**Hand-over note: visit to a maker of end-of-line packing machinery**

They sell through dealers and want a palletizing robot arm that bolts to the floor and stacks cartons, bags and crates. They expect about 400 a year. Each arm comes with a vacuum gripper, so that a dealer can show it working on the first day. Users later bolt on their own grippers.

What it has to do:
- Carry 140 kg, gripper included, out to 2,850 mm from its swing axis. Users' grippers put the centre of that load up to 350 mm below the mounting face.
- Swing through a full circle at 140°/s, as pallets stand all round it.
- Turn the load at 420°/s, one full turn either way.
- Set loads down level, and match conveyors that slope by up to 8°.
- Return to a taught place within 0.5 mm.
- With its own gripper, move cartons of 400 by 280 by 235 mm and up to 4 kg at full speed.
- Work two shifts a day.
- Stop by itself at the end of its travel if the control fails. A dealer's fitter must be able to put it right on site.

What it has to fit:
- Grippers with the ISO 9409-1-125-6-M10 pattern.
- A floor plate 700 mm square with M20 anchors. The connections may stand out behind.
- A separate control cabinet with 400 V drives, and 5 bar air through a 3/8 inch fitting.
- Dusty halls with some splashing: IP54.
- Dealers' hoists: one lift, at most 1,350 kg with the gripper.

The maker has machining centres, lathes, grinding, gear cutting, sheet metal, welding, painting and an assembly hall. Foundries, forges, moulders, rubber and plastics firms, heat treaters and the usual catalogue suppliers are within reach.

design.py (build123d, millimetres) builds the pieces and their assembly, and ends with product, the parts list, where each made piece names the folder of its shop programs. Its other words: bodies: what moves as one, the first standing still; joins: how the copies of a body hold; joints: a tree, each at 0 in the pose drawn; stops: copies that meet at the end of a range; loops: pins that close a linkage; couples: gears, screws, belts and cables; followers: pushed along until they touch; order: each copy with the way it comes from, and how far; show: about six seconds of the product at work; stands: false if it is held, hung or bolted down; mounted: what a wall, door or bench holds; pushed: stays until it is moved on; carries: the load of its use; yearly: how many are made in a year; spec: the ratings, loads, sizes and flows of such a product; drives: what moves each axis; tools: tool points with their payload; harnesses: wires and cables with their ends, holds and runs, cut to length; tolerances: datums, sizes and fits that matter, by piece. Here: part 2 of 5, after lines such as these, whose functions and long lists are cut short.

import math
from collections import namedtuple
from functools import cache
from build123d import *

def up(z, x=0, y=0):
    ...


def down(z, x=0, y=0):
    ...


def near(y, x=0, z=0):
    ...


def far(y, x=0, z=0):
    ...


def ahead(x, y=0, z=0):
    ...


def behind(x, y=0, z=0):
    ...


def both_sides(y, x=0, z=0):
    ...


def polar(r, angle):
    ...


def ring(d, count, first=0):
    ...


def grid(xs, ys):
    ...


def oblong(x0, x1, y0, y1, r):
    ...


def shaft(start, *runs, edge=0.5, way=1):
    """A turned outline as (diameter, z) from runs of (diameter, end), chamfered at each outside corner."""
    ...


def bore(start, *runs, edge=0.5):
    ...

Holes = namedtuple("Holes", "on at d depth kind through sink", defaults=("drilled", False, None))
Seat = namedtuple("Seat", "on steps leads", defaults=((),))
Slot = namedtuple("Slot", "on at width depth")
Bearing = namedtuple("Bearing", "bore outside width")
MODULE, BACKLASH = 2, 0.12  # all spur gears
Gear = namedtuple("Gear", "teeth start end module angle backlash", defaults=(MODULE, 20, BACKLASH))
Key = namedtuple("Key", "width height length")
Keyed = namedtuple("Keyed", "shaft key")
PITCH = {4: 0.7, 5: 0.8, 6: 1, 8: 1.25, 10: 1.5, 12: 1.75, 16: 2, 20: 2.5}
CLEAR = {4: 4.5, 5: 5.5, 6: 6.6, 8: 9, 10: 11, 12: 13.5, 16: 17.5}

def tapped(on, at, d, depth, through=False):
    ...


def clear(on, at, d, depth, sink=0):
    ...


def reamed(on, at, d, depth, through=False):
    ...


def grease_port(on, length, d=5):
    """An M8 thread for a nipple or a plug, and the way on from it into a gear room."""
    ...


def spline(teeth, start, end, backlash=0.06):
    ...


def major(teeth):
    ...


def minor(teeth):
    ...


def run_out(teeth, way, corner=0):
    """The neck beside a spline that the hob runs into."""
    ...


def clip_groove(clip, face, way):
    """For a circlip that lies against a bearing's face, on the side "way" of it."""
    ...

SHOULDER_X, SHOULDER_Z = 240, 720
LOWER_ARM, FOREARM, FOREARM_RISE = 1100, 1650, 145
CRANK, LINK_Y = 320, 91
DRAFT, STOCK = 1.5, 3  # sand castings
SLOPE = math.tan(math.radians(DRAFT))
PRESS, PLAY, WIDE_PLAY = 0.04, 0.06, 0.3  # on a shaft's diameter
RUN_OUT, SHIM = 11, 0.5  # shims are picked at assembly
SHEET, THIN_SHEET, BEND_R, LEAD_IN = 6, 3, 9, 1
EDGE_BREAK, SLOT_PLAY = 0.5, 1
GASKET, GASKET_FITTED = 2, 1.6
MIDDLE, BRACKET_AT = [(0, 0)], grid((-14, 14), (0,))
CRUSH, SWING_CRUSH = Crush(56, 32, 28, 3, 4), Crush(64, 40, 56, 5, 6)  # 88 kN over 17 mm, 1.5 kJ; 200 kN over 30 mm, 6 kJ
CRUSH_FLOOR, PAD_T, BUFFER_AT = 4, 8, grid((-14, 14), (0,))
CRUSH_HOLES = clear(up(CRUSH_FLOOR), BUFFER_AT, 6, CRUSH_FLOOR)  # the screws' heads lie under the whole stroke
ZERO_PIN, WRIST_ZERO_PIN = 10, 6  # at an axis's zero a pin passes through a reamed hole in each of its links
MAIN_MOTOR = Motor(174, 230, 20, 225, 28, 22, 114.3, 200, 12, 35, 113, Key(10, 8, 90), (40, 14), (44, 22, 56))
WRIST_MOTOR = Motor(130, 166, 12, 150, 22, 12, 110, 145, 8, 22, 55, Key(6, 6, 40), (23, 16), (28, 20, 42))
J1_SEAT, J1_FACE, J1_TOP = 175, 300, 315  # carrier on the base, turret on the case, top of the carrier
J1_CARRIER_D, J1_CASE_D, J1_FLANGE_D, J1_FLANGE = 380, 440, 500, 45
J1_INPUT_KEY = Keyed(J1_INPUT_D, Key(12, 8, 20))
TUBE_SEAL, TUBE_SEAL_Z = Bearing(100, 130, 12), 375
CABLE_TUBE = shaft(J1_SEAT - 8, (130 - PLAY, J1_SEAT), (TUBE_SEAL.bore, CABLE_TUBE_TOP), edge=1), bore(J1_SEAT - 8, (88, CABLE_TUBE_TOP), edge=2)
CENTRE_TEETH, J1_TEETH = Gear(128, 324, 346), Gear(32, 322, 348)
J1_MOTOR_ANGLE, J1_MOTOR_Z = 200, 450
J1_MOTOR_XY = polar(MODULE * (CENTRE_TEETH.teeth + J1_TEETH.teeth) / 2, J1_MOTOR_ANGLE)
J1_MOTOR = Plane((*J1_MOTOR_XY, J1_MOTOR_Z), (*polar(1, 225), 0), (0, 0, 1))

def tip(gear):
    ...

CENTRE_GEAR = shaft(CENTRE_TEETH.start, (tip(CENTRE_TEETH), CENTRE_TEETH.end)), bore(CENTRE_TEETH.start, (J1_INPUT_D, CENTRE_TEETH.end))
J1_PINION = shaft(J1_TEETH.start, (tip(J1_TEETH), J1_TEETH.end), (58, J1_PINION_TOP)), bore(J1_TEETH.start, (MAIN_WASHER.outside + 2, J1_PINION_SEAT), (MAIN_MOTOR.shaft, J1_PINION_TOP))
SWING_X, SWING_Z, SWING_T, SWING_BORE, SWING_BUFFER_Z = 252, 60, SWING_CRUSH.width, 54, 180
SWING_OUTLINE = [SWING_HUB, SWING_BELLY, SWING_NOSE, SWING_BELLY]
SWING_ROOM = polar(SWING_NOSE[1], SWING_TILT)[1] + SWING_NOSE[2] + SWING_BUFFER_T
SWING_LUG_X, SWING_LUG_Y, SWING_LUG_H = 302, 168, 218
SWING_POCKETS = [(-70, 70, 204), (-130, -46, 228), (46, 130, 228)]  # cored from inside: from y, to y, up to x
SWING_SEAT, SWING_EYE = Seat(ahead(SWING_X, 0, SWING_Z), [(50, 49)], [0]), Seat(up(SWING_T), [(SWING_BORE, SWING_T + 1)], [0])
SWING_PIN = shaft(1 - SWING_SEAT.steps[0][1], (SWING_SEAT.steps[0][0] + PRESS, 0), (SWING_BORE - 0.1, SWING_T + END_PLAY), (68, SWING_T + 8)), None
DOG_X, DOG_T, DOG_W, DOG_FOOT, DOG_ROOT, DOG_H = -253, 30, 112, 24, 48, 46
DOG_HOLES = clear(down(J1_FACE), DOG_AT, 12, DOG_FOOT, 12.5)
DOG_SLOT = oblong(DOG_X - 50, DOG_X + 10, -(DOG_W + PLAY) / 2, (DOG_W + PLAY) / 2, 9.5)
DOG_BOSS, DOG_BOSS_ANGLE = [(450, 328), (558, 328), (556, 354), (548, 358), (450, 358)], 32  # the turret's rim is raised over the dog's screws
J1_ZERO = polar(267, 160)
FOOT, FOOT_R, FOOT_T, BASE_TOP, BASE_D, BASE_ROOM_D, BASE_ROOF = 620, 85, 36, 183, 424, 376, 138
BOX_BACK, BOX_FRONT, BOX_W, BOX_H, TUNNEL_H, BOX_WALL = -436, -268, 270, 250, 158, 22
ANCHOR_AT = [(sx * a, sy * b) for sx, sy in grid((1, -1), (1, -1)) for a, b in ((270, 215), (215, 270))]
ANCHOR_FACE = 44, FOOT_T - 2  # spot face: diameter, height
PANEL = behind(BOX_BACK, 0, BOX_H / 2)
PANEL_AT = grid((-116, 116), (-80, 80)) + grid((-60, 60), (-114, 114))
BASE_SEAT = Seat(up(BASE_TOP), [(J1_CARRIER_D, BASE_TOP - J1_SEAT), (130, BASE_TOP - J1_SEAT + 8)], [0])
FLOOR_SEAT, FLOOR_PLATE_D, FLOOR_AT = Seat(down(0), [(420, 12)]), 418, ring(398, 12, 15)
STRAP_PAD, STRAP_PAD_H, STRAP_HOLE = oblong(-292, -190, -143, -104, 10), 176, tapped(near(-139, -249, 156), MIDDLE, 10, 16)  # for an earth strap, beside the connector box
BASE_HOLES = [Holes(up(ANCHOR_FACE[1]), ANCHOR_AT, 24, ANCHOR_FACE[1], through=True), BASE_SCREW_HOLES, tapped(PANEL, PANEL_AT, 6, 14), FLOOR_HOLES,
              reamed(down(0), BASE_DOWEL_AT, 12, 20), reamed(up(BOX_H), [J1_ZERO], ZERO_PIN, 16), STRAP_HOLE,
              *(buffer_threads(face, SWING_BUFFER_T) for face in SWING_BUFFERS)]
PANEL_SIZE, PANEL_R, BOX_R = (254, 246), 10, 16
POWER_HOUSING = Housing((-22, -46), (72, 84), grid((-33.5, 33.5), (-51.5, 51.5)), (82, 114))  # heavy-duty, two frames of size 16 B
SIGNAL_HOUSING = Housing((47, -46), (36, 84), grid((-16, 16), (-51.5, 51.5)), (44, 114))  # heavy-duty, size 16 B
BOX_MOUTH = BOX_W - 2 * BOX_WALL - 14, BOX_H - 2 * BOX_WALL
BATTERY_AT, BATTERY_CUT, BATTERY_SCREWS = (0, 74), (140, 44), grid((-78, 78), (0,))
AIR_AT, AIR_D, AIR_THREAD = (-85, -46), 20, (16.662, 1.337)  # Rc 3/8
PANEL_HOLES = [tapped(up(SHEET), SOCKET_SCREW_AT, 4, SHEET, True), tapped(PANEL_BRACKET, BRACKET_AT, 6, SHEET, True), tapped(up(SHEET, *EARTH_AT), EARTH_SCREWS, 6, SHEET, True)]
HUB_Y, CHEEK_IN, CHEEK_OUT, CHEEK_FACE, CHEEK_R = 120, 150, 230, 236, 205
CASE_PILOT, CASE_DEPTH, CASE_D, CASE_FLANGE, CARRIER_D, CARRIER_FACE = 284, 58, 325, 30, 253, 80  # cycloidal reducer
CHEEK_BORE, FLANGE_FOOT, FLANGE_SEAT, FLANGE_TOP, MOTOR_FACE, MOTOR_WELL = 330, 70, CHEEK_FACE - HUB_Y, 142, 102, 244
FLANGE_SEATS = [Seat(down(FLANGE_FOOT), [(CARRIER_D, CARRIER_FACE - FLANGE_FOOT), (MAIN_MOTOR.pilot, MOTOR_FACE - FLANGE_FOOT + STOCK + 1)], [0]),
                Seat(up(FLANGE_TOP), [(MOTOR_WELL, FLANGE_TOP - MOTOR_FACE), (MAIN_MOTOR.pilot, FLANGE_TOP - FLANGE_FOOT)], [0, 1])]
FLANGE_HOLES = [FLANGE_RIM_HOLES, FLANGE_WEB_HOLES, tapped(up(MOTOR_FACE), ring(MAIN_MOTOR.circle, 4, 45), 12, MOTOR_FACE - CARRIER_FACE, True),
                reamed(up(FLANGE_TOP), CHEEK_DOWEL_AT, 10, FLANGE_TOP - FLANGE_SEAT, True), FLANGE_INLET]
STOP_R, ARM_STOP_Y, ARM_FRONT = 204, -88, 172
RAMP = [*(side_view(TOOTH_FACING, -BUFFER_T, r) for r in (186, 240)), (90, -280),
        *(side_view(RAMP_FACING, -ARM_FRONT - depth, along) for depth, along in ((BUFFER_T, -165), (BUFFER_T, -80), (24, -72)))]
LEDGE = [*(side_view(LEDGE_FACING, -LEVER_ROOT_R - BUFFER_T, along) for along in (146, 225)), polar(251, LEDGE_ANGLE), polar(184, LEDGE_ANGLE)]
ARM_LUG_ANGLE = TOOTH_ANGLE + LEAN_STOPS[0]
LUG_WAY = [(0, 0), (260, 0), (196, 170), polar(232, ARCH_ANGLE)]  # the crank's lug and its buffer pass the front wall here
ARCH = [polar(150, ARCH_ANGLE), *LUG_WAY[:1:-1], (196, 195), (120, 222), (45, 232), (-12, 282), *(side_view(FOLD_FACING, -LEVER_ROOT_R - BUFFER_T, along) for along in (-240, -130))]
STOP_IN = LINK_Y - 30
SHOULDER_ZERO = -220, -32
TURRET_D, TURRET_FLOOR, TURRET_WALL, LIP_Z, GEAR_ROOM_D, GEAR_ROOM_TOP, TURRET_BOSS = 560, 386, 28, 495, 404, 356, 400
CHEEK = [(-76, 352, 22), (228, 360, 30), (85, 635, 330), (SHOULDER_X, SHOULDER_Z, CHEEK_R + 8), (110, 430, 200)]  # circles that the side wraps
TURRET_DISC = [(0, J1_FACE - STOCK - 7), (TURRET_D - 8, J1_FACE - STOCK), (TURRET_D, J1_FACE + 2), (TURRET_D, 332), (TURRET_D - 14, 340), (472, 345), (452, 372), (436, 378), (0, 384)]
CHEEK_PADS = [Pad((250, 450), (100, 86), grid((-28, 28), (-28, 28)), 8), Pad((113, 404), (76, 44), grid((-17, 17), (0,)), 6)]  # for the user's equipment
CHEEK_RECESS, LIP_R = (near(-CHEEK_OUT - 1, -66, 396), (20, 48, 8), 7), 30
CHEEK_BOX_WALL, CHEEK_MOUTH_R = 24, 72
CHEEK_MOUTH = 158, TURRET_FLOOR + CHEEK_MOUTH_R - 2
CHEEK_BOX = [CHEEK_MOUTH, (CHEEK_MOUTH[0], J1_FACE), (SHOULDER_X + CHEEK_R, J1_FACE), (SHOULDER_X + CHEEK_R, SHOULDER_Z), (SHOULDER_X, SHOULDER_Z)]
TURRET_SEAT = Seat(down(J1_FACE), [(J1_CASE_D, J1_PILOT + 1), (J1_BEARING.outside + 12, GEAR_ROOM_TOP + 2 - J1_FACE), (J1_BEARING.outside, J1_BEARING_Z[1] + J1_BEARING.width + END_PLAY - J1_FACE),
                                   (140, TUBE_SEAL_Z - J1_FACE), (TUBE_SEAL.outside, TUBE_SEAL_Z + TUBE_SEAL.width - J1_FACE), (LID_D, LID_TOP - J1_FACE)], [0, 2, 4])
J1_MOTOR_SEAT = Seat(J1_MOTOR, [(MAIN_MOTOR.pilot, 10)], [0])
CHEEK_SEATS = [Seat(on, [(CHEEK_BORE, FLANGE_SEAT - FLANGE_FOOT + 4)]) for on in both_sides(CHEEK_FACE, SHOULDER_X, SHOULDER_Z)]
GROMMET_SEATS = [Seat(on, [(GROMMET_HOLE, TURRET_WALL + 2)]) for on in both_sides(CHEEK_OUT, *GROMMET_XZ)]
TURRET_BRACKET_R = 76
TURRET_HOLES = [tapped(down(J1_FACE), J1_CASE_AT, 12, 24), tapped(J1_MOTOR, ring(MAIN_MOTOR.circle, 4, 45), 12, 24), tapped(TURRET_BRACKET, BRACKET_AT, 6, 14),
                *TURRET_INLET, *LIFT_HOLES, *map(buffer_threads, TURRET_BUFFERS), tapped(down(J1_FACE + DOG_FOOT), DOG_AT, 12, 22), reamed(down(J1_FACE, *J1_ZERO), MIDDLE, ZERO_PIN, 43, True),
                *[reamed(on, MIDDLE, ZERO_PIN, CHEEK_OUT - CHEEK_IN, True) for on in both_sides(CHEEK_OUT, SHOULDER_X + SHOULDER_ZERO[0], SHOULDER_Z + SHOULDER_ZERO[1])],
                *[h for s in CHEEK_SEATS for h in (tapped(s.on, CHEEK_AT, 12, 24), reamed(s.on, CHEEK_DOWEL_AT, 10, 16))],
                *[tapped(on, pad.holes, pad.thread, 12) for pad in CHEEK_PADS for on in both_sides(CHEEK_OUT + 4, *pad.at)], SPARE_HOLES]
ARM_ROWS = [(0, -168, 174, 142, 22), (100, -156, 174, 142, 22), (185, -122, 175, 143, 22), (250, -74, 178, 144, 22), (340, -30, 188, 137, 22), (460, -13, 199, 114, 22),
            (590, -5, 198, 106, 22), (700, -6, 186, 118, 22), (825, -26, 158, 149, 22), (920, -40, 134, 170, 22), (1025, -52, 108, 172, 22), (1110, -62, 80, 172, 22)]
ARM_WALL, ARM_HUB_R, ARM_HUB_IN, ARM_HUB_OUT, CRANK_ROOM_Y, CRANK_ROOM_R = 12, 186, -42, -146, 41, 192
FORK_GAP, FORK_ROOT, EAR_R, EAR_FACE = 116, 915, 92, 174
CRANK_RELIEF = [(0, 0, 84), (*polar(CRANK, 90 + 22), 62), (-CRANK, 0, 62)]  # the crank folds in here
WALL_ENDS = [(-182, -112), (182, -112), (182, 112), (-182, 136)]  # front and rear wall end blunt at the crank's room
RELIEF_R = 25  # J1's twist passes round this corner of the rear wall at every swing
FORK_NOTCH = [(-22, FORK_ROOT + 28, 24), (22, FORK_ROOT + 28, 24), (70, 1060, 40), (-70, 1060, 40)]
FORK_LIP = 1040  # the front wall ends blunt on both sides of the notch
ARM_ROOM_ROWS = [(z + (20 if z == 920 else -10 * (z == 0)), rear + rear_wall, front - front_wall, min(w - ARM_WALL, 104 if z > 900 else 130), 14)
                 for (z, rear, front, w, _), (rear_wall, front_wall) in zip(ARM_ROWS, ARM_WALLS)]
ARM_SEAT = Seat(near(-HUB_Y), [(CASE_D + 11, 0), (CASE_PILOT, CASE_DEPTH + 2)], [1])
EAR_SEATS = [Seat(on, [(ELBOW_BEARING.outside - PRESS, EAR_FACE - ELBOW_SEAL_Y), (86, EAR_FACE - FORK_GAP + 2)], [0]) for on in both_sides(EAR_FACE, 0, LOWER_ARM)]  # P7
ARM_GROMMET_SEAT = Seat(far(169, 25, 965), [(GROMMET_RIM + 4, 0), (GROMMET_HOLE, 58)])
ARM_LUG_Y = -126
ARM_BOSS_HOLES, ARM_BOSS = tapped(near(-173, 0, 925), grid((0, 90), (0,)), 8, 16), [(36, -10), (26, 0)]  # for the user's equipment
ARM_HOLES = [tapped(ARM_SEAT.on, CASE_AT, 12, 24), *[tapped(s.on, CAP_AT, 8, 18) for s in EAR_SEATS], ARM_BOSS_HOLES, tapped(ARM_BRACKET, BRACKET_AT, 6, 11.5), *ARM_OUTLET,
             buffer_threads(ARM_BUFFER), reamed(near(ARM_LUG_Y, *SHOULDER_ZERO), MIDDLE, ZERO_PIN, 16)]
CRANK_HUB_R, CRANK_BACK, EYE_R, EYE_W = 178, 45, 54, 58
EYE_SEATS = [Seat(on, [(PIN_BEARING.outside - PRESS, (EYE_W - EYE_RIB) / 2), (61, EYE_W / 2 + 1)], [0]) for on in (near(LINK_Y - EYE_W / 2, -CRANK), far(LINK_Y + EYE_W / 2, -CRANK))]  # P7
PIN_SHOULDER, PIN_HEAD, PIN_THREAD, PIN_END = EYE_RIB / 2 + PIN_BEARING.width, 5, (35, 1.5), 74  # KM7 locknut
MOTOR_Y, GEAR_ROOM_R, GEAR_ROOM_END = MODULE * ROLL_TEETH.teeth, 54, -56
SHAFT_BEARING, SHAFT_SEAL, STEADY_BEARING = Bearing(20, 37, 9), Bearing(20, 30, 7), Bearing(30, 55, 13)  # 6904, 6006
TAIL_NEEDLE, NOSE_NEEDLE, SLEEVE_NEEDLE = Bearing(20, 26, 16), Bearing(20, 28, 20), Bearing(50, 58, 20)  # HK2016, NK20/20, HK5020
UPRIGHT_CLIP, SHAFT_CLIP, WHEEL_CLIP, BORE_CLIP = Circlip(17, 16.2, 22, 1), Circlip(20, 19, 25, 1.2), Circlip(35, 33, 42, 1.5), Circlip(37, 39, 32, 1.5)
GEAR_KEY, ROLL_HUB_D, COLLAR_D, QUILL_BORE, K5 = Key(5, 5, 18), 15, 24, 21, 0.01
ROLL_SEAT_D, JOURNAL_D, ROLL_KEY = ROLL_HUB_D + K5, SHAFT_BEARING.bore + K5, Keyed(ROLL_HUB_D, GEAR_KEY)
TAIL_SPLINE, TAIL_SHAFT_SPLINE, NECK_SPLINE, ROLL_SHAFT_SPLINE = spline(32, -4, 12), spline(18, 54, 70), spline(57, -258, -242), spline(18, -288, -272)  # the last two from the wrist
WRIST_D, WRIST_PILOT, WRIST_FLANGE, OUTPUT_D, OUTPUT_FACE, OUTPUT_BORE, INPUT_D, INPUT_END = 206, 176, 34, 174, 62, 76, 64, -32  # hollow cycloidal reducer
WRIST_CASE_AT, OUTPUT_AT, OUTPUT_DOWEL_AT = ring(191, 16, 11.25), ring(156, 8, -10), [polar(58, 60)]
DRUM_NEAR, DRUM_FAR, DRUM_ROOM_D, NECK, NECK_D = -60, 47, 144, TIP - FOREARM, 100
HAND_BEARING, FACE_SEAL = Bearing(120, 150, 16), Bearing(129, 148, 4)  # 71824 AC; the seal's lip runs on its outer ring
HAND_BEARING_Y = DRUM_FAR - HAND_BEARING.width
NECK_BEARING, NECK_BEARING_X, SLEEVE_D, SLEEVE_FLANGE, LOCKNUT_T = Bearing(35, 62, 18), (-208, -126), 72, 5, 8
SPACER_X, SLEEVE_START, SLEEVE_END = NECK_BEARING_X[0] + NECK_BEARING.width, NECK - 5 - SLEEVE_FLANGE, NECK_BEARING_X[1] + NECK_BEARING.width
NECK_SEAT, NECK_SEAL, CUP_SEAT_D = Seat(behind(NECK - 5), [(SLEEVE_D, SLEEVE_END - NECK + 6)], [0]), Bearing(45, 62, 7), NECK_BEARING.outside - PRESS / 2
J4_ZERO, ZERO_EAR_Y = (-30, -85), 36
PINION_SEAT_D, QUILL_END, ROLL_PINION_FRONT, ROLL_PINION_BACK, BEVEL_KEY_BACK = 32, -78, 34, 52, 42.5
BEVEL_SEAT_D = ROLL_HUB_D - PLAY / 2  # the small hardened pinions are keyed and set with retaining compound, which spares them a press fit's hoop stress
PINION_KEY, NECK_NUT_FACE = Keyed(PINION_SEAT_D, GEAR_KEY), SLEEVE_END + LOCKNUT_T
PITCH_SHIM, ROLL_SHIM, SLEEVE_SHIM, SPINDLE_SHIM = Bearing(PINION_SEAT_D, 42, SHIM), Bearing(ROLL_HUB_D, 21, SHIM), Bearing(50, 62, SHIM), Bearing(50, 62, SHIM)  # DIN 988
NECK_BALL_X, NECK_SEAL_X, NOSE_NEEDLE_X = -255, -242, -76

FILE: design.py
PINION_SHAFT = (shaft(NECK_SPLINE.start, (major(NECK_SPLINE), NECK_SPLINE.end), (NECK_SEAL.bore, NECK_BEARING_X[0]), (NECK_BEARING.bore + PRESS / 2, SLEEVE_END - 3), (PIN_THREAD[0], NECK_NUT_FACE - 0.5),
                      (PINION_SEAT_D + PRESS / 2, QUILL_END)),
                bore(NECK_SPLINE.start, (SHAFT_BEARING.outside, NECK_BALL_X + SHAFT_BEARING.width), (SHAFT_SEAL.outside, NECK_SEAL_X + SHAFT_SEAL.width), (QUILL_BORE, QUILL_END)))
ROLL_SHAFT_GROOVES = [run_out(ROLL_SHAFT_SPLINE, 1), clip_groove(SHAFT_CLIP, NECK_BALL_X + SHAFT_BEARING.width, 1)]
ROLL_SHAFT = shaft(ROLL_SHAFT_SPLINE.start, (major(ROLL_SHAFT_SPLINE), NECK_BALL_X - 4), (COLLAR_D, NECK_BALL_X), (JOURNAL_D, -ROLL_PINION_BACK - SHIM), (BEVEL_SEAT_D, 2 - ROLL_PINION_FRONT)), None
UPRIGHT_TEETH, ROLL_WHEEL_TEETH = Gear(17, -145, -124), Gear(50, -145, -125)
UPRIGHT_Y = MODULE * (UPRIGHT_TEETH.teeth + ROLL_WHEEL_TEETH.teeth) / 2
HAND_FACE, HAND_ROOF, HAND_W, HAND_IN, HAND_OUT, HAND_WALL_Y, HAND_HEAD_R = -155, -120, 212, DRUM_FAR + FACE_SEAL.width, 120, 93, 66
HAND_PLAN = [(-32, -34, 72), (32, -34, 72), (44, HAND_IN, 63), (-44, HAND_IN, 63)]
HAND_CRADLE = [(-120, -153, 10), (120, -153, 10), (112, -120, 10), (72, -104, 12), (0, 0, -104), (-66, -108, 12), (-112, -124, 10)]
HAND_RIB = [(-88, -124, 8), (88, -124, 8), (122, -58, -56), (0, -20, 62), (-122, -58, -56)]  # blends the wall into the cradle, fore and aft
UPRIGHT_BEARING, UPRIGHT_NEEDLE, UPRIGHT_NEEDLE_Z = Bearing(17, 40, 17.5), Bearing(17, 25, 20), -77  # 3203, NK17/20
NEEDLE_SEAT_D, NEEDLE_TRACK_D = UPRIGHT_NEEDLE.outside - 0.03, UPRIGHT_NEEDLE.bore - 0.01  # R6 holds the NK17/20 in warm aluminium, and g5 leaves its needles their play
HAND_SEAT = Seat(down(HAND_FACE), [(WRIST_PILOT, 9), (175, HAND_ROOF - HAND_FACE)], [0])
HAND_HEAD_SEAT = Seat(near(HAND_BEARING_Y), [(110, HAND_WALL_Y - HAND_BEARING_Y)])
UPRIGHT_SEAT = Seat(down(HAND_ROOF, 0, UPRIGHT_Y), [(UPRIGHT_BEARING.outside, UPRIGHT_BEARING.width), (33, 21), (NEEDLE_SEAT_D, UPRIGHT_NEEDLE_Z + UPRIGHT_NEEDLE.width - HAND_ROOF), (22, 70)])
KEEPER_AT = grid((-27, 27), (6,))
KEEPER = [(0, 2, 22), (*KEEPER_AT[1], 7), (0, 2, 22), (*KEEPER_AT[0], 7)]
# The spindle's flange holds 1940 N m by friction under twelve M10, and three dowels bear the peak torque by themselves
SPINDLE_FACE, SPINDLE_FLANGE_D, SPINDLE_FLANGE_T, SPINDLE_RING_AT = HAND_OUT + 4, 120, 15, ring(100, 15, 90)
SPINDLE_DOWEL_AT = SPINDLE_RING_AT[::5]
SPINDLE_SCREW_AT = [place for place in SPINDLE_RING_AT if place not in SPINDLE_DOWEL_AT]
SPINDLE_SEAT = Seat(far(SPINDLE_FACE), [(60, SPINDLE_FACE - HAND_WALL_Y + 1)], [0])
HAND_OUTLET = grease_port(far(HAND_OUT - 2, 30, -132), 39)
HAND_HOLES = [tapped(HAND_SEAT.on, WRIST_CASE_AT, 6, 14), tapped(SPINDLE_SEAT.on, SPINDLE_SCREW_AT, 10, 22.5), reamed(SPINDLE_SEAT.on, SPINDLE_DOWEL_AT, 10, 15), tapped(UPRIGHT_SEAT.on, KEEPER_AT, 6, 12), *HAND_OUTLET,
              reamed(far(HAND_WALL_Y, *J4_ZERO), MIDDLE, WRIST_ZERO_PIN, HAND_WALL_Y - HAND_IN, True), reamed(far(HAND_OUT - 2, 0, -132), MIDDLE, WRIST_ZERO_PIN, 10)]
UPRIGHT_GROOVE = clip_groove(UPRIGHT_CLIP, HAND_ROOF + UPRIGHT_BEARING.width, 1)
UPRIGHT_SHAFT = shaft(UPRIGHT_TEETH.start, (tip(UPRIGHT_TEETH), UPRIGHT_TEETH.end), (23, HAND_ROOF), (UPRIGHT_BEARING.bore + K5, UPRIGHT_GROOVE.end), (NEEDLE_TRACK_D, -ROLL_PINION_BACK - SHIM),
                      (BEVEL_SEAT_D, 2 - ROLL_PINION_FRONT), edge=0.3), None
ROLL_WHEEL = shaft(ROLL_WHEEL_TEETH.start, (tip(ROLL_WHEEL_TEETH), ROLL_WHEEL_TEETH.end)), bore(ROLL_WHEEL_TEETH.start, (INPUT_D, ROLL_WHEEL_TEETH.end))
SLEEVE_Y = UPRIGHT_Y / 2 - SLEEVE_NEEDLE.width, UPRIGHT_Y / 2 + SLEEVE_NEEDLE.width
WHEEL_DOWELS = reamed(up(UPRIGHT_Y / 2), ring(73, 2, 37), 4, 6)  # the two bevel wheels are pinned back to back
INPUT_KEY = Keyed(INPUT_D, Key(6, 6, 18))
BEVEL_SLEEVE = shaft(SLEEVE_Y[0], (INPUT_D + PRESS, SLEEVE_Y[1])), bore(SLEEVE_Y[0], (SLEEVE_NEEDLE.outside, SLEEVE_Y[1]))
THRUST_L, THRUST_PLAY = 4, 0.04
THRUST_SLEEVE = shaft(0, (SLEEVE_SHIM.outside, THRUST_L), edge=0.3), bore(0, (SLEEVE_NEEDLE.bore + 0.1, THRUST_L), edge=0.3)
THRUST_Y = SLEEVE_Y[0] - THRUST_PLAY - THRUST_L, SLEEVE_Y[1] + THRUST_PLAY
# The spindle brings J4's torque across to the hand. Its spline is 0.02 tight on the flanks and is drawn into the hub; two jacking threads free it
# Four screws clamp an end plate on the spindle; the plate holds the hand on, and preloads its bearing through a shim
COVER_D, COVER_T, HUB_T, HUB_L, COVER_BOSS, COVER_BOSS_Z, COVER_SCREW_Z, SHANK_D = 176, 18, 10, 33, 63, 8, 11, 49
COVER_Y, HUB_FLOOR, END_PLATE_T = DRUM_NEAR - OUTPUT_FACE, -7, 14
SPINDLE_END = COVER_Y - HUB_FLOOR - SHIM
SPINDLE_FILLET = 3
SPINDLE_SPLINE = spline(46, SPINDLE_END, COVER_Y + HUB_L + SPINDLE_FILLET, -PRESS / 2)
SPINDLE_HUB = shaft(-HUB_L, (OUTPUT_BORE - PLAY, 0), (COVER_D, HUB_T), edge=0.3), bore(-HUB_L, (minor(SPINDLE_SPLINE), HUB_FLOOR), (COVER_BOSS, HUB_T))
END_PLATE = shaft(0, (COVER_BOSS - WIDE_PLAY, END_PLATE_T)), None
END_PLATE_HOLES = [clear(up(END_PLATE_T), ring(28, 4, 45), 8, END_PLATE_T, 8.5), tapped(up(END_PLATE_T), MIDDLE, 8, END_PLATE_T, True)]
WRIST_COVER = [*shaft(COVER_BOSS_Z, (COVER_BOSS - PLAY, HUB_T), (COVER_D, COVER_T), edge=0.3)[:-2], (COVER_D, COVER_T - 1.5), (COVER_D - 3, COVER_T)], bore(COVER_BOSS_Z, (10, COVER_SCREW_Z), (15, COVER_T), edge=0.3)
OUTPUT_SCREW_HOLES = clear(up(COVER_T), OUTPUT_AT, 8, COVER_T, COVER_T - HUB_T)
COVER_RIM_HOLES = Holes(up(COVER_T), OUTPUT_AT, 14, COVER_T - HUB_T, through=True)
HUB_HOLES = [clear(up(HUB_T), OUTPUT_AT, 8, HUB_T), tapped(up(HUB_T), ring(116, 2, 150), 8, HUB_T, True)]
# On each reducer's output the pilot centres, the dowel clocks, and eight M8 carry the torque by friction
HUB_SLOT, TOOL_SLOT = (Slot(up(t), OUTPUT_DOWEL_AT[0], 8, t) for t in (HUB_T, COVER_T))
SPINDLE_GROOVE = run_out(SPINDLE_SPLINE, 1, SPINDLE_FILLET)
SPINDLE = shaft(SPINDLE_END, (major(SPINDLE_SPLINE), SPINDLE_GROOVE.end), (SHANK_D + PRESS, THRUST_Y[0]), (SLEEVE_NEEDLE.bore, THRUST_Y[1] + THRUST_L + SHIM), (59, HAND_WALL_Y + 1),
                (SPINDLE_SEAT.steps[0][0] - PLAY / 2, SPINDLE_FACE), (SPINDLE_FLANGE_D, SPINDLE_FACE + SPINDLE_FLANGE_T), edge=0.2), None
SPINDLE_COLLAR = shaft(THRUST_Y[0] - 12, (60, THRUST_Y[0])), bore(THRUST_Y[0] - 12, (SHANK_D, THRUST_Y[0]), edge=0.15)
SPINDLE_END_HOLES = tapped(down(SPINDLE_END), END_PLATE_HOLES[0].at, 8, 17)
SPINDLE_FLANGE_HOLES = clear(up(SPINDLE_FACE + SPINDLE_FLANGE_T), SPINDLE_SCREW_AT, 10, SPINDLE_FLANGE_T)
SPINDLE_DOWEL_HOLES = reamed(SPINDLE_FLANGE_HOLES.on, SPINDLE_DOWEL_AT, 10, SPINDLE_FLANGE_T, True)
TOOL_AT, TOOL_PIN_AT, TOOL_PILOT = ring(125, 6, 30), [(62.5, 0)], 80  # ISO 9409-1-125-6-M10
TOOL_FLANGE = shaft(-14, (OUTPUT_BORE - PLAY, 0), (OUTPUT_D, COVER_T), edge=1), bore(-14, (0, COVER_T - 8), (TOOL_PILOT, COVER_T), edge=0)
TOOL_HOLES = [OUTPUT_SCREW_HOLES, tapped(up(COVER_T), TOOL_AT, 10, COVER_T, True), reamed(up(COVER_T), TOOL_PIN_AT, 10, COVER_T, True)]
TOOL_ZERO = reamed(near(-OUTPUT_D / 2, 0, COVER_T / 2), MIDDLE, WRIST_ZERO_PIN, 10)  # a gauge with two pins bridges to the hole in the hand above it
FLANGE_DROP = -HAND_FACE + OUTPUT_FACE + COVER_T

# ---------------------------------------------------------------- gripper: z up from the tool flange's face
ADAPTER_H, ADAPTER_T, BEAM_T, POST_H, CUP_PLATE_T, CUP_DROP = 38, 12, 30, 34, 15, 245
BEAM_Z = -ADAPTER_H - BEAM_T
CUP_PLATE_Z = BEAM_Z - POST_H
ADAPTER = shaft(-ADAPTER_H, (102, -ADAPTER_T), (150, 0), (TOOL_PILOT - PLAY, 6), edge=1), bore(-ADAPTER_H, (40, 6))
ADAPTER_AT, POST_AT, CUP_AT, SENSOR_AT = ring(72, 4, 45), grid((-30, 30), (-55, 55)), grid((-80, 80), (-100, 0, 100)), (0, -180)
ADAPTER_SCREW_HOLES = clear(down(-ADAPTER_T), TOOL_AT, 10, ADAPTER_T)
ADAPTER_HOLES = [clear(up(0), TOOL_AT, 10, ADAPTER_T), reamed(up(0), TOOL_PIN_AT, 10, ADAPTER_T, True), tapped(down(-ADAPTER_H), ADAPTER_AT, 10, 22)]
BEAM_W, BEAM_Y, KEY_WAY = 90, (-212, 78), 18  # a straight key reaches each adapter screw through cup plate and beam
BEAM_SCREW_HOLES, SENSOR_HOLES = clear(down(BEAM_Z), ADAPTER_AT, 10, BEAM_T, 10), clear(down(BEAM_Z, *SENSOR_AT), grid((-22, 22), (0,)), 6, BEAM_T)
LEAD_CLIP_HOLE = tapped(behind(-BEAM_W / 2, 40, BEAM_Z + 22), MIDDLE, 6, 12)
BEAM_HOLES = [BEAM_SCREW_HOLES, SENSOR_HOLES, tapped(down(BEAM_Z), POST_AT, 8, 20), Holes(down(BEAM_Z), TOOL_AT[1::3], KEY_WAY, BEAM_T, through=True)]
POST = shaft(0, (16, POST_H)), bore(0, (CLEAR[8], POST_H), edge=0)
CUP_PLATE = [(-102, -122), (120, -122), (120, -40), (102, -20), (102, 240), (-30, 240), (-102, 140)]
EJECTOR_XY, EJECTOR, EJECTOR_AT = (0, 166), (110, 66, 92), grid((-40, 40), (0,))
RESERVOIR_XY, RESERVOIR = (94, -72), (42, 138)
STAND_XY, STAND_H = (68, 200), 150
CUP_PLATE_HOLES = [clear(up(CUP_PLATE_T), CUP_AT, 16, CUP_PLATE_T), clear(up(CUP_PLATE_T), POST_AT + [RESERVOIR_XY], 8, CUP_PLATE_T), Holes(up(CUP_PLATE_T), TOOL_AT, KEY_WAY, CUP_PLATE_T, through=True),
                   clear(up(CUP_PLATE_T, *EJECTOR_XY), EJECTOR_AT, 6, CUP_PLATE_T), tapped(up(CUP_PLATE_T, *STAND_XY), [hole[::-1] for hole in BRACKET_AT], 6, CUP_PLATE_T, True)]
CARTON = 280, 400, 235

# ---------------------------------------------------------------- O-rings on pilots and faces
ORing = namedtuple("ORing", "pilot cord z")
J1_RING, CASE_RING, WRIST_RING = ORing(J1_CASE_D, 3.5, J1_FACE + 6), ORing(CASE_PILOT, 3.5, -12), ORing(WRIST_PILOT, 2, -4)
MAIN_MOTOR_RING, WRIST_MOTOR_RING = ORing(MAIN_MOTOR.pilot, 2, -4), ORing(WRIST_MOTOR.pilot, 2, -4)
FaceRing = namedtuple("FaceRing", "bore cord on")
TUBE_RING, CARRIER_RING = FaceRing(110, 3, down(J1_SEAT)), FaceRing(235, 3, up(CARRIER_FACE))
OUTPUT_RING, SPINDLE_RING = FaceRing(85, 2, up(OUTPUT_FACE)), FaceRing(70, 2.5, SPINDLE_SEAT.on)
HUB_RING = SPINDLE_RING._replace(on=up(HUB_T))
TAIL_RING, TAIL_RING_PATH = FaceRing(190, 2, down(0)), [(8 - MOTOR_Y, 0, 57.8), (MOTOR_Y - 8, 0, 57.8)]  # laid round the tail's gear room
GROOVE_DEPTH, GROOVE_WIDTH = 0.8, 1.4  # of the cord: 20% squeeze, 70% fill

# ---------------------------------------------------------------- harness hardware
TRUNK_D, ARM_BUNDLE_D, MOTOR_BUNDLE_D, DRESS_D, LEAD_D = 28, 19, 13, 21, 5  # the bundles, as their clips close on them
CLIP_T, CLIP_W, CLIP_EAR = 3, 18, 15
# Angle brackets: width, foot behind and ahead of its screws, height, width at the top, clip screw (x, z)
Angle = namedtuple("Angle", "width heel toe height top clip")
TRUNK_ANGLE = Angle(84, 12, TURRET_BRACKET_R - TRUNK_D / 2 - CLIP_T, 62, 84, (TRUNK_D / 2 + CLIP_EAR, 48))
STAND_ANGLE, ANGLE_SHOULDER = Angle(76, 12, 30, STAND_H, 36, (0, STAND_H - 14)), 30
PANEL_ANGLE = Angle(84, 12, 30, 136, 84, (TRUNK_D / 2 + CLIP_EAR, 122))
OUTLET_ANGLE, OUTLET_THREAD, OUTLET_END = Angle(76, 12, 30, 50, 76, None), 16, 16
OUTLET_HOLES = Holes(near(-OUTLET_ANGLE.toe), grid((23, -23), (33,)), OUTLET_THREAD + 0.5, SHEET, through=True)


# ================================================================ features
def turned(outer, inner=None, on=Plane.XY, mode=Mode.ADD):
    """Revolves an outline of (diameter, z) about the plane's normal."""
    inner = inner or [(0, outer[0][1]), (0, outer[-1][1])]
    corners = list(dict.fromkeys(outer + inner[::-1]))
    section = Face(Wire.make_polygon([on.from_local_coords((d / 2, 0, z)) for d, z in corners]))
    return revolve(section, Axis(on.origin, on.z_dir), mode=mode)


def drill_depth(holes):
    """How far the drill's full diameter goes."""
    return holes.depth + (0 if holes.through else {"tapped": 3 * PITCH.get(holes.d, 0), "reamed": 2, "drilled": 0}[holes.kind])


def drill_size(holes):
    return {"tapped": round(holes.d - PITCH.get(holes.d, 0) + 0.001, 1), "reamed": holes.d - 0.2, "drilled": holes.d}[holes.kind]


def drill(*patterns):
    cutters = []
    for holes in patterns:
        outline = [(holes.d, 0), (holes.d, -holes.depth)]
        if holes.sink:
            outline[:1] = [(holes.sink[0], 0), (holes.sink[0], -holes.sink[1]), (holes.d, -holes.sink[1])]
        if not holes.through:
            core, deep = drill_size(holes) if holes.kind == "tapped" else holes.d, drill_depth(holes)
            outline += [(core, -holes.depth), (core, -deep), (0, -deep - 0.3 * core)]
        cutter = turned(outline, mode=Mode.PRIVATE)
        cutters += [holes.on.location * Pos(x, y) * cutter for x, y in holes.at]
    add(cutters, mode=Mode.SUBTRACT)


def machine(*seats, over=STOCK + 6):
    """Bores each seat, from "over" above its plane."""
    for seat in seats:
        outline, z = [], over
        for k, (d, depth) in enumerate(seat.steps):
            mouth, wide = min(z, 0), d + 2 * LEAD_IN
            outline += [(wide, z), (wide, mouth), (d, mouth - LEAD_IN), (d, -depth)] if k in seat.leads else [(d, z), (d, -depth)]
            z = -depth
        turned(outline, on=seat.on, mode=Mode.SUBTRACT)


def face_off(on, d, keep=0, over=STOCK + 9):
    """Takes the stock off a round face, leaving a pilot of diameter "keep"."""
    turned([(d, 0), (d, over)], [(keep, 0), (keep, over)], on, Mode.SUBTRACT)


def rims(piece, on):
    """The outlines of the largest faces in a plane."""
    faces = piece.faces().filter_by(GeomType.PLANE).filter_by(lambda face: face.is_coplanar(on))
    return [face.outer_wire() for face in faces.group_by(SortBy.AREA, tol_digits=0)[-1]]


def break_rims(piece, *planes):
    chamfer([edge for on in planes for rim in rims(piece, on) for edge in rim.edges()], EDGE_BREAK)


def wrap(circles, grow=0):
    """The face inside a band laid anticlockwise round circles (x, y, r); a negative r bends it inward."""
    circles = [(Vector(x, y), r + grow) for x, y, r in circles]
    normals = []
    for (a, ra), (b, rb) in zip(circles, circles[1:] + circles[:1]):
        normals.append(math.degrees(math.atan2((b - a).Y, (b - a).X) - math.acos((ra - rb) / (b - a).length)))
    edges = []
    for k, (centre, r) in enumerate(circles):
        start, (following, next_r) = normals[k - 1], circles[(k + 1) % len(circles)]
        sweep = (normals[k] - start) % 360 - (360 if r < 0 else 0)
        spots = [centre + Vector(*polar(r, start + sweep * share)) for share in (0, 0.5, 1)]
        edges += [Edge.make_three_point_arc(*spots), Edge.make_line(spots[2], following + Vector(*polar(next_r, normals[k])))]
    return Face(Wire(edges))


def centred(w, h, r):
    return oblong(-w / 2, w / 2, -h / 2, h / 2, r)


def outline_of(points, r=0):
    face = Face(Wire.make_polygon(points))
    return face.fillet_2d(r, face.vertices()) if r else face


def prism(face, on, height, mode=Mode.ADD):
    return extrude(on.location * face, height, dir=on.z_dir, mode=mode)


def slot_outline(slot, grow=0):
    middle = Vector(slot.at)
    return wrap([(end.X, end.Y, slot.width / 2) for end in (middle + middle.normalized() * side * SLOT_PLAY for side in (-1, 1))], grow)


def cut_slot(slot):
    prism(slot_outline(slot), slot.on.offset(-slot.depth), slot.depth, Mode.SUBTRACT)


def drafted(circles, on, above, below=0, edge=0):
    """A cast block that narrows both ways from its parting plane, with rounded edges."""
    with BuildPart() as block:
        for height in (above, -below):
            if height:
                loft([on.location * wrap(circles), on.offset(height).location * wrap(circles, -abs(height) * SLOPE)], ruled=True)
        if edge:
            levels = block.edges().group_by(Axis(on.origin, on.z_dir))
            fillet(list(levels[-1] if above else []) + list(levels[0] if below else []), edge)
    return block.part


def cone(d, start, end, parting=0):
    """The outline of a round boss whose diameter is d at the parting."""
    return [(d - 2 * SLOPE * abs(z - parting), z) for z in sorted({start, end, min(max(parting, start), end)})]


def box_section(low, high, half, r):
    """A box section, low to high along its parting and 2 x half across it, with draft and round corners."""
    lean = half * SLOPE
    face = Face(Wire.make_polygon([(low, 0), (low + lean, -half), (high - lean, -half), (high, 0), (high - lean, half), (low + lean, half)]))
    return face.fillet_2d(r, [v for v in face.vertices() if abs(v.Y) > 1])


def even(rows, count=24):
    """Rows at even steps, on curves that pass through the given ones and never overshoot them."""
    rates = [[(v - u) / (b[0] - a[0]) for u, v in zip(a, b)] for a, b in zip(rows, rows[1:])]
    slopes = [rates[0], *([2 * p * q / (p + q) if p * q > 0 else 0 for p, q in zip(a, b)] for a, b in zip(rates, rates[1:])), rates[-1]]
    out = []
    for i in range(count):
        z = rows[0][0] + (rows[-1][0] - rows[0][0]) * i / (count - 1)
        k = max(j for j in range(len(rows) - 1) if rows[j][0] <= z)
        h = rows[k + 1][0] - rows[k][0]
        t = (z - rows[k][0]) / h
        out.append([(1 + 2 * t) * (1 - t) ** 2 * a + t * (1 - t) ** 2 * h * p + t * t * (3 - 2 * t) * b + t * t * (t - 1) * h * q for a, b, p, q in zip(rows[k], rows[k + 1], slopes[k], slopes[k + 1])])
    return out


def cut_teeth(gear):
    """Involute gaps, with a tooth on +x."""
    module, pitch = gear.module, gear.module * gear.teeth / 2
    base, root, top = pitch * math.cos(math.radians(gear.angle)), pitch - 1.25 * module, pitch + module + 0.05
    involute = lambda r: math.tan(math.acos(min(base / r, 1))) - math.acos(min(base / r, 1))
    half = lambda r: math.degrees((math.pi * module / 2 + gear.backlash) / (2 * pitch) - involute(pitch) + involute(r))
    start = max(base, root + 0.3 * module)
    edges = []
    for k in range(gear.teeth):
        middle, step = (k + 0.5) * 360 / gear.teeth, 360 / gear.teeth
        falling, rising = ([polar(r, middle + side * half(r)) for r in (start, (start + top) / 2, top)] for side in (-1, 1))
        floor = [falling[0], polar(root, middle - 0.7 * half(root)), polar(root, middle + 0.7 * half(root)), rising[0]]
        edges += [Edge.make_three_point_arc(*falling[::-1]), *map(Edge.make_line, floor, floor[1:]), Edge.make_three_point_arc(*rising), Edge.make_line(rising[2], polar(top, middle + step - half(top)))]
    prism(Face(Wire.make_circle(top + module), [Wire(edges)]), up(gear.start), gear.end - gear.start, Mode.SUBTRACT)


def socket_outline(teeth):
    """The corners of a broached spline, whose straight flanks touch the shaft's on the pitch circle."""
    half = 90 / teeth.teeth
    (u, v), slope = polar(teeth.module * teeth.teeth / 2, half), math.tan(math.radians(teeth.angle - half))
    gap = [Vector(u + rise * teeth.module, side * (v - rise * teeth.module * slope)) for rise, side in ((-1.1, -1), (1.05, -1), (1.05, 1), (-1.1, 1))]
    return [tuple(corner.rotate(Axis.Z, 360 * k / teeth.teeth))[:2] for k in range(teeth.teeth) for corner in gap]


def cut_grooves(*grooves):
    for d, start, end, inside, corner in grooves:
        r, away = d / 2, d / 2 + (-4 if inside else 8)
        revolve(Plane.XZ * outline_of([(r, start), (away, start), (away, end), (r, end)], corner), Axis.Z, mode=Mode.SUBTRACT)


def keyway_top(keyed):
    return keyed.shaft / 2 + keyed.key.height / 2 - 0.2  # DIN 6885


def cut_keyway(keyed, start, end):
    with Locations((0, 0, start)):
        Box(keyway_top(keyed), keyed.key.width, end - start, align=(Align.MIN, Align.CENTER, Align.MIN), mode=Mode.SUBTRACT)


def key_outline(key, grow=0):
    reach = (key.length - key.width) / 2
    return wrap([(0, -reach, key.width / 2), (0, reach, key.width / 2)], grow)


def key_floor(keyed, z):
    return ahead(keyway_top(keyed) - 0.3 - keyed.key.height, 0, z)


def add_key(keyed, z):
    prism(key_outline(keyed.key), key_floor(keyed, z), keyed.key.height)


def cut_keyseat(key, floor):
    prism(key_outline(key), floor, key.height, Mode.SUBTRACT)


def lathe_piece(outlines, *holes):
    with BuildPart() as piece:
        turned(*outlines)
        if holes:
            drill(*holes)
    return piece.part


def toothed_shaft(outlines, teeth, grooves, keyseat=None, holes=()):
    with BuildPart() as piece:
        turned(*outlines)
        cut_grooves(*grooves)
        for gear in teeth:
            cut_teeth(gear)
        if keyseat:
            cut_keyseat(GEAR_KEY, keyseat)
        if holes:
            drill(*holes)
    return piece.part


def splined_socket(outlines, teeth, *holes):
    start, end = outlines[0][0][1], outlines[0][-1][1]
    with BuildPart() as socket:
        turned(*outlines)
        prism(outline_of(socket_outline(teeth)), up(start), end - start, Mode.SUBTRACT)
        drill(*holes)
    return socket.part

# ================================================================ base and J1
@cache
def base_outside():
    corner = FOOT / 2 - FOOT_R
    foot = [circle for k in range(4) for circle in ((*polar(corner * math.sqrt(2), 45 + 90 * k), FOOT_R), (*polar(FOOT / 2 + 50, 90 + 90 * k), -120))]
    with BuildPart() as base:
        add(drafted(foot, up(-STOCK), FOOT_T + STOCK, edge=5))
        turned([(BASE_D + 36, FOOT_T - 2), (BASE_D + 12, FOOT_T + 14), (BASE_D, BASE_TOP + STOCK)])
        add(drafted(oblong(BOX_BACK - STOCK - 7, BOX_FRONT, -BOX_W / 2, BOX_W / 2, 16), up(-STOCK), BOX_H + STOCK, edge=4))
        add(drafted(oblong(BOX_FRONT - 40, -120, 6 - BOX_W / 2, BOX_W / 2 - 6, 20), up(-STOCK), TUNNEL_H + STOCK, edge=12))
        add(drafted(STRAP_PAD, up(-STOCK), STRAP_PAD_H + STOCK, edge=3))
        add(drafted(oblong(140, SWING_X + 6, 18 - SWING_LUG_Y, SWING_LUG_Y - 18, 8), up(-STOCK), BASE_TOP - STOCK, edge=4))
        add(drafted(oblong(J1_CASE_D / 2, SWING_X + 8, 6 - SWING_LUG_Y, SWING_LUG_Y - 6, 8), up(-STOCK), SWING_LUG_H - STOCK))
        for side in (1, -1):
            add(drafted(oblong(J1_CASE_D / 2 - 20, SWING_LUG_X, *sorted((side * (SWING_ROOM - 10), side * SWING_LUG_Y)), 11), up(-STOCK), SWING_LUG_H + STOCK, edge=4))
        add(drafted([(BOX_FRONT - 20, J1_ZERO[1], 18), (*J1_ZERO, 18)], up(TUNNEL_H - 10), BOX_H - TUNNEL_H + 10))
        for k in range(4):  # a rib to each foot
            turn = Rot(0, 0, 45 + 90 * k)
            loft([turn * Pos(0, 0, FOOT_T - 2) * wrap([(190, 0, 14), (300, 0, 14)]), turn * Pos(0, 0, 130) * wrap([(190, 0, 9), (202, 0, 9)])], ruled=True)
    return base.part


@cache
def base_room():
    half = BOX_MOUTH[0] / 2
    with BuildPart() as room:
        turned([(BASE_ROOM_D, -STOCK), (BASE_ROOM_D - 6, BASE_ROOF - 14), (BASE_ROOM_D - 34, BASE_ROOF), (120, BASE_ROOF), (92, BASE_ROOF + 14), (92, BASE_TOP + STOCK)])
        prism(wrap(oblong(-half, half, BOX_WALL, TUNNEL_H - 18, BOX_R)), behind(-100), -BOX_FRONT - 60)
        prism(wrap(oblong(-half, half, BOX_WALL, BOX_H - BOX_WALL, BOX_R)), behind(BOX_FRONT - BOX_WALL), BOX_FRONT - BOX_BACK)
        for y0, y1, x in SWING_POCKETS:
            prism(wrap(oblong(y0, y1, FOOT_T - 2, BASE_ROOF, BOX_R)), ahead(0), x)
    return room.part


def make_base():
    with BuildPart() as base:
        add(base_outside())
        add(base_room(), mode=Mode.SUBTRACT)
        face_off(down(0), 2 * FOOT)
        face_off(BASE_SEAT.on, BASE_D + 20)
        face_off(PANEL, 2 * BOX_W)
        prism(outline_of([(-SWING_ROOM, 0), (SWING_ROOM, 0), (SWING_ROOM, BOX_H), (-SWING_ROOM, BOX_H)]), ahead(SWING_X), 60, Mode.SUBTRACT)
        machine(BASE_SEAT, FLOOR_SEAT, SWING_SEAT, *[Seat(up(ANCHOR_FACE[1], x, y), [(ANCHOR_FACE[0], 0)]) for x, y in ANCHOR_AT])
        break_rims(base, down(0), BASE_SEAT.on, PANEL)
        drill(*BASE_HOLES)
    return base.part


def panel_blank():
    with BuildSketch() as blank:
        RectangleRounded(*PANEL_SIZE, PANEL_R)
        for housing in (POWER_HOUSING, SIGNAL_HOUSING):
            with Locations(housing.at):
                RectangleRounded(*housing.cut, 2, mode=Mode.SUBTRACT)
        with Locations(BATTERY_AT):
            RectangleRounded(*BATTERY_CUT, 2, mode=Mode.SUBTRACT)
        with Locations(*PANEL_AT):
            Circle(CLEAR[6] / 2, mode=Mode.SUBTRACT)
        with Locations(AIR_AT):
            Circle(AIR_D / 2 + 0.25, mode=Mode.SUBTRACT)
    return blank.face()


def make_connector_panel():
    with BuildPart() as panel:
        prism(panel_blank(), Plane.XY, SHEET)
        drill(*PANEL_HOLES)
    return panel.part


def panel_gasket_blank():
    with BuildSketch() as blank:
        RectangleRounded(*PANEL_SIZE, PANEL_R)
        RectangleRounded(*BOX_MOUTH, BOX_R, mode=Mode.SUBTRACT)
        with Locations(*PANEL_AT):
            Circle(CLEAR[6] / 2, mode=Mode.SUBTRACT)
    return blank.face()


def make_panel_gasket():
    return flat_piece(panel_gasket_blank(), GASKET)


def floor_blank(opening=0):
    with BuildSketch() as blank:
        Circle(FLOOR_PLATE_D / 2)
        if opening:
            Circle(opening / 2, mode=Mode.SUBTRACT)
        with Locations(*FLOOR_AT):
            Circle(CLEAR[6] / 2, mode=Mode.SUBTRACT)
    return blank.face()


def make_floor_plate():
    return flat_piece(floor_blank(), THIN_SHEET)


def make_floor_gasket():
    return flat_piece(floor_blank(BASE_ROOM_D), GASKET)


def crush_outline(size):
    return centred(size.length, size.width, size.corner + size.wall)


def crush_cells(size):
    half = size.width / 2 - size.wall
    return [oblong(*sorted((side * size.wall / 2, side * (size.length / 2 - size.wall))), -half, half, size.corner + 0.5) for side in (1, -1)]


def crush_block(size):
    with BuildPart() as block:
        prism(wrap(crush_outline(size)), Plane.XY, size.height)
        for cell in crush_cells(size):
            prism(wrap(cell), up(CRUSH_FLOOR), size.height, Mode.SUBTRACT)
        drill(CRUSH_HOLES)
    return block.part


def make_crush_block():
    return crush_block(CRUSH)


def make_swing_block():
    return crush_block(SWING_CRUSH)


def make_swing_stop():
    with BuildPart() as lever:
        prism(wrap(SWING_OUTLINE), Plane.XY, SWING_T)
        machine(SWING_EYE)
    return lever.part


def make_swing_pin():
    return lathe_piece(SWING_PIN)


def dog_outline():
    side = [(DOG_ROOT / 2, -DOG_H), (DOG_ROOT / 2, 0), (DOG_W / 2, 0), (DOG_W / 2, DOG_FOOT)]
    with BuildSketch() as outline:
        Polygon(*side, *((-y, z) for y, z in side[::-1]), align=None)
        fillet([v for v in outline.vertices() if abs(v.X) < DOG_W / 2 - 1], 7)
    return outline.face()


DOG_PLANE = behind(DOG_X, 0, J1_FACE)


def make_stop_dog():
    with BuildPart() as dog:
        prism(dog_outline(), DOG_PLANE, DOG_T)
        drill(DOG_HOLES)
    return dog.part


def make_cable_tube():
    return lathe_piece(CABLE_TUBE)


def keyed_gear(outlines, teeth, keyed):
    with BuildPart() as gear:
        turned(*outlines)
        cut_teeth(teeth)
        cut_keyway(keyed, outlines[0][0][1], outlines[0][-1][1])
    return gear.part


def make_centre_gear():
    return keyed_gear(CENTRE_GEAR, CENTRE_TEETH, J1_INPUT_KEY)


def make_turret_pinion():
    return keyed_gear(J1_PINION, J1_TEETH, MAIN_MOTOR)


@cache
def turret_deck():
    """The disc over the J1 gears, with the motor's pedestal and the boss round the cable tube."""
    with BuildPart() as deck:
        turned(TURRET_DISC)
        turned([(232, 370), (216, TURRET_BOSS)])
        revolve(Rot(0, 0, 180 - DOG_BOSS_ANGLE / 2) * (Plane.XZ * outline_of([(d / 2, z) for d, z in DOG_BOSS])), Axis.Z, DOG_BOSS_ANGLE)
        add(drafted(centred(186, 186, 32), J1_MOTOR.offset(-114), 114 + STOCK))
    return deck.part


@cache
def turret_outside():
    with BuildPart() as turret:
        add(drafted(CHEEK, near(0), CHEEK_OUT, CHEEK_OUT, 10))
        turned(cone(2 * CHEEK_R + 11, -CHEEK_FACE - STOCK, CHEEK_FACE + STOCK), on=near(0, SHOULDER_X, SHOULDER_Z))
        for pad in CHEEK_PADS:
            for on in both_sides(CHEEK_OUT - 2, *pad.at):
                add(drafted(centred(*pad.size, 6), on, 6, edge=2))
        on, size, depth = CHEEK_RECESS
        add(drafted(centred(*size), on, 0, depth, 3), mode=Mode.SUBTRACT)
        add(turret_deck())
    return turret.part


@cache
def turret_room():
    """Between the cheeks, with the pockets in their inner faces."""
    with BuildSketch() as tub:
        add(wrap([(-58, 360, 40), *CHEEK[1:]], -TURRET_WALL))
        with Locations((0, TURRET_FLOOR)):
            Rectangle(1000, 200, align=(Align.CENTER, Align.MAX), mode=Mode.SUBTRACT)
    with BuildSketch() as pocket:
        add(tub.sketch)
        with Locations((SHOULDER_X, SHOULDER_Z)):
            Circle(CHEEK_R, mode=Mode.SUBTRACT)
        fillet([v for v in pocket.vertices() if v.Y < TURRET_FLOOR + 1 or math.hypot(v.X - SHOULDER_X, v.Y - SHOULDER_Z) < CHEEK_R + 0.01], 8)
    with BuildPart() as room:
        prism(pocket.faces().sort_by(SortBy.AREA)[-1], near(CHEEK_OUT - TURRET_WALL), 2 * (CHEEK_OUT - TURRET_WALL))
        prism(outline_of(CHEEK_BOX) - Pos(*CHEEK_MOUTH) * Face(Wire.make_circle(CHEEK_MOUTH_R)), near(-CHEEK_IN), CHEEK_BOX_WALL, Mode.SUBTRACT)
        prism(outline_of([(-130, TURRET_FLOOR), (200, TURRET_FLOOR), (200, 950), (-130, 950)]), near(CHEEK_IN), 2 * CHEEK_IN)
        prism(wrap(oblong(-CHEEK_IN, CHEEK_IN, LIP_Z, 980, LIP_R)), ahead(200), 270)
        for seat in CHEEK_SEATS:
            d, depth = seat.steps[0]
            turned([(d + 4, CHEEK_IN - CHEEK_FACE - 5), (d + 4, 2 - depth), (d - 2 * STOCK, 7 - depth), (d - 2 * STOCK, STOCK)], on=seat.on)
        for on, ((d, depth),), _ in GROMMET_SEATS:
            turned([(d, -depth), (d, STOCK)], on=on)
        add(turret_deck(), mode=Mode.SUBTRACT)
        prism(outline_of(RAMP), near(ARM_STOP_Y + 36, SHOULDER_X, SHOULDER_Z), 72, Mode.SUBTRACT)
        prism(outline_of(LEDGE, 4), near(CHEEK_OUT, SHOULDER_X, SHOULDER_Z), CHEEK_OUT - STOP_IN, Mode.SUBTRACT)
        for on in both_sides(CHEEK_IN, SHOULDER_X + SHOULDER_ZERO[0], SHOULDER_Z + SHOULDER_ZERO[1]):
            turned([(44, 0), (44, CHEEK_OUT - CHEEK_IN)], on=on, mode=Mode.SUBTRACT)
    return room.part


@cache
def turret_gear_room():
    with BuildPart() as room:
        turned([(GEAR_ROOM_D + 8, J1_FACE - 12), (GEAR_ROOM_D, GEAR_ROOM_TOP - 4), (GEAR_ROOM_D - 8, GEAR_ROOM_TOP), (112, GEAR_ROOM_TOP), (108, TUBE_SEAL_Z), (108, J1_MOTOR_Z + STOCK)])
        turned([(74, GEAR_ROOM_TOP - 10), (74, GEAR_ROOM_TOP + 20), (106, GEAR_ROOM_TOP + 40), (106, J1_MOTOR_Z + STOCK)], on=up(0, *J1_MOTOR_XY))
    return room.part


def make_turret():
    with BuildPart() as turret:
        add(turret_outside())
        add(turret_room(), mode=Mode.SUBTRACT)
        add(turret_gear_room(), mode=Mode.SUBTRACT)
        face_off(TURRET_SEAT.on, TURRET_D + 10)
        face_off(J1_MOTOR, MAIN_MOTOR.corners + 8, over=30)
        for seat in CHEEK_SEATS:
            face_off(seat.on, 2 * CHEEK_R + 10)
        machine(TURRET_SEAT, J1_MOTOR_SEAT, *CHEEK_SEATS)
        prism(wrap(DOG_SLOT), up(J1_FACE), DOG_FOOT, Mode.SUBTRACT)
        break_rims(turret, J1_MOTOR, *(seat.on for seat in CHEEK_SEATS))
        drill(*TURRET_HOLES)
    return turret.part


# ================================================================ shoulder, arms and link
def make_shoulder_flange():
    with BuildPart() as flange:
        turned(shaft(FLANGE_FOOT, (CHEEK_BORE - WIDE_PLAY, FLANGE_SEAT), (2 * CHEEK_R, FLANGE_TOP), edge=0))
        circles = flange.edges().filter_by(GeomType.CIRCLE).sort_by(Axis.Z)
        chamfer([circles[0], circles[-1]], 2)
        break_rims(flange, down(FLANGE_SEAT))
        machine(*FLANGE_SEATS)
        drill(*FLANGE_HOLES)
    return flange.part


HUB_HOLLOW = [(CASE_PILOT - 4 * STOCK - 10, STOCK - CASE_DEPTH - 2), (CASE_PILOT - 4 * STOCK, STOCK - CASE_DEPTH + 3), (CASE_PILOT - 2 * STOCK, STOCK)]  # the reducer's pocket as it is cast
ARM_HUB = cone(2 * ARM_HUB_R, -ARM_HUB_IN, -ARM_HUB_OUT)


@cache
def lower_arm_outside():
    with BuildPart() as arm:
        loft([Pos(0, 0, z) * box_section(*sizes) for z, *sizes in even(ARM_ROWS)])
        turned(ARM_HUB, on=near(0))
        add(drafted(oblong(160, 238, -68, 1, 8), Plane(near(ARM_HUB_IN).location * Rot(0, 0, ARM_LUG_ANGLE)), ARM_HUB_IN - ARM_LUG_Y, edge=4))
        ear = cone(2 * EAR_R, 5 - EAR_FACE, EAR_FACE - 5)
        turned([(ear[0][0] - 12, -EAR_FACE - STOCK), *ear, (ear[0][0] - 12, EAR_FACE + STOCK)], on=near(0, 0, LOWER_ARM))
        for x, z in ARM_BOSS_HOLES.at:
            turned(ARM_BOSS, on=Plane(ARM_BOSS_HOLES.on.location * Pos(x, z)))
        turned([*HUB_HOLLOW, (CASE_D, STOCK), (CASE_D + 4, 40)], on=ARM_SEAT.on, mode=Mode.SUBTRACT)
    return arm.part


@cache
def lower_arm_room():
    with BuildPart() as room:
        loft([Pos(0, 0, z) * box_section(*sizes) for z, *sizes in even(ARM_ROOM_ROWS)])
        turned([(d - 8, z) for d, z in ARM_HUB], on=near(0), mode=Mode.SUBTRACT)
        turned([(2 * CRANK_ROOM_R, CRANK_ROOM_Y), (2 * CRANK_ROOM_R, CHEEK_IN)], on=far(0))
        prism(outline_of(WALL_ENDS, 4), near(CHEEK_IN), CHEEK_IN - CRANK_ROOM_Y)
        add(drafted(CRANK_RELIEF, near(CHEEK_IN), CHEEK_IN - CRANK_ROOM_Y - 14, edge=RELIEF_R))
        prism(outline_of(LUG_WAY), near(CHEEK_IN), CHEEK_IN - CRANK_ROOM_Y - 14)
        prism(outline_of(ARCH) - Face(Wire.make_circle(CRANK_HUB_R + 7)), near(CHEEK_IN), CHEEK_IN - STOP_IN, Mode.SUBTRACT)
        prism(wrap(oblong(-FORK_GAP, FORK_GAP, FORK_ROOT, LOWER_ARM + 110, 28)), ahead(-110), 204)
        prism(wrap(FORK_NOTCH) + wrap(oblong(-FORK_GAP, FORK_GAP, FORK_LIP, LOWER_ARM + 10, 3)), ahead(80), 70)
        turned(shaft(-EAR_FACE - STOCK, (EAR_SEATS[0].steps[1][0] - 2 * STOCK, EAR_FACE + STOCK), edge=0), on=near(0, 0, LOWER_ARM))
    return room.part


def make_lower_arm():
    with BuildPart() as arm:
        add(lower_arm_outside())
        add(lower_arm_room(), mode=Mode.SUBTRACT)
        for seat in EAR_SEATS:
            face_off(seat.on, 2 * EAR_R)
        machine(ARM_SEAT, over=40)
        machine(*EAR_SEATS, ARM_GROMMET_SEAT)
        drill(*ARM_HOLES)
    return arm.part


EYE = cone(2 * EYE_R, -EYE_W / 2 - STOCK, EYE_W / 2 + STOCK)
EYE_PLANE = far(LINK_Y, -CRANK)


def machine_eye():
    for seat in EYE_SEATS:
        face_off(seat.on, 2 * EYE_R + 4)
    machine(*EYE_SEATS)
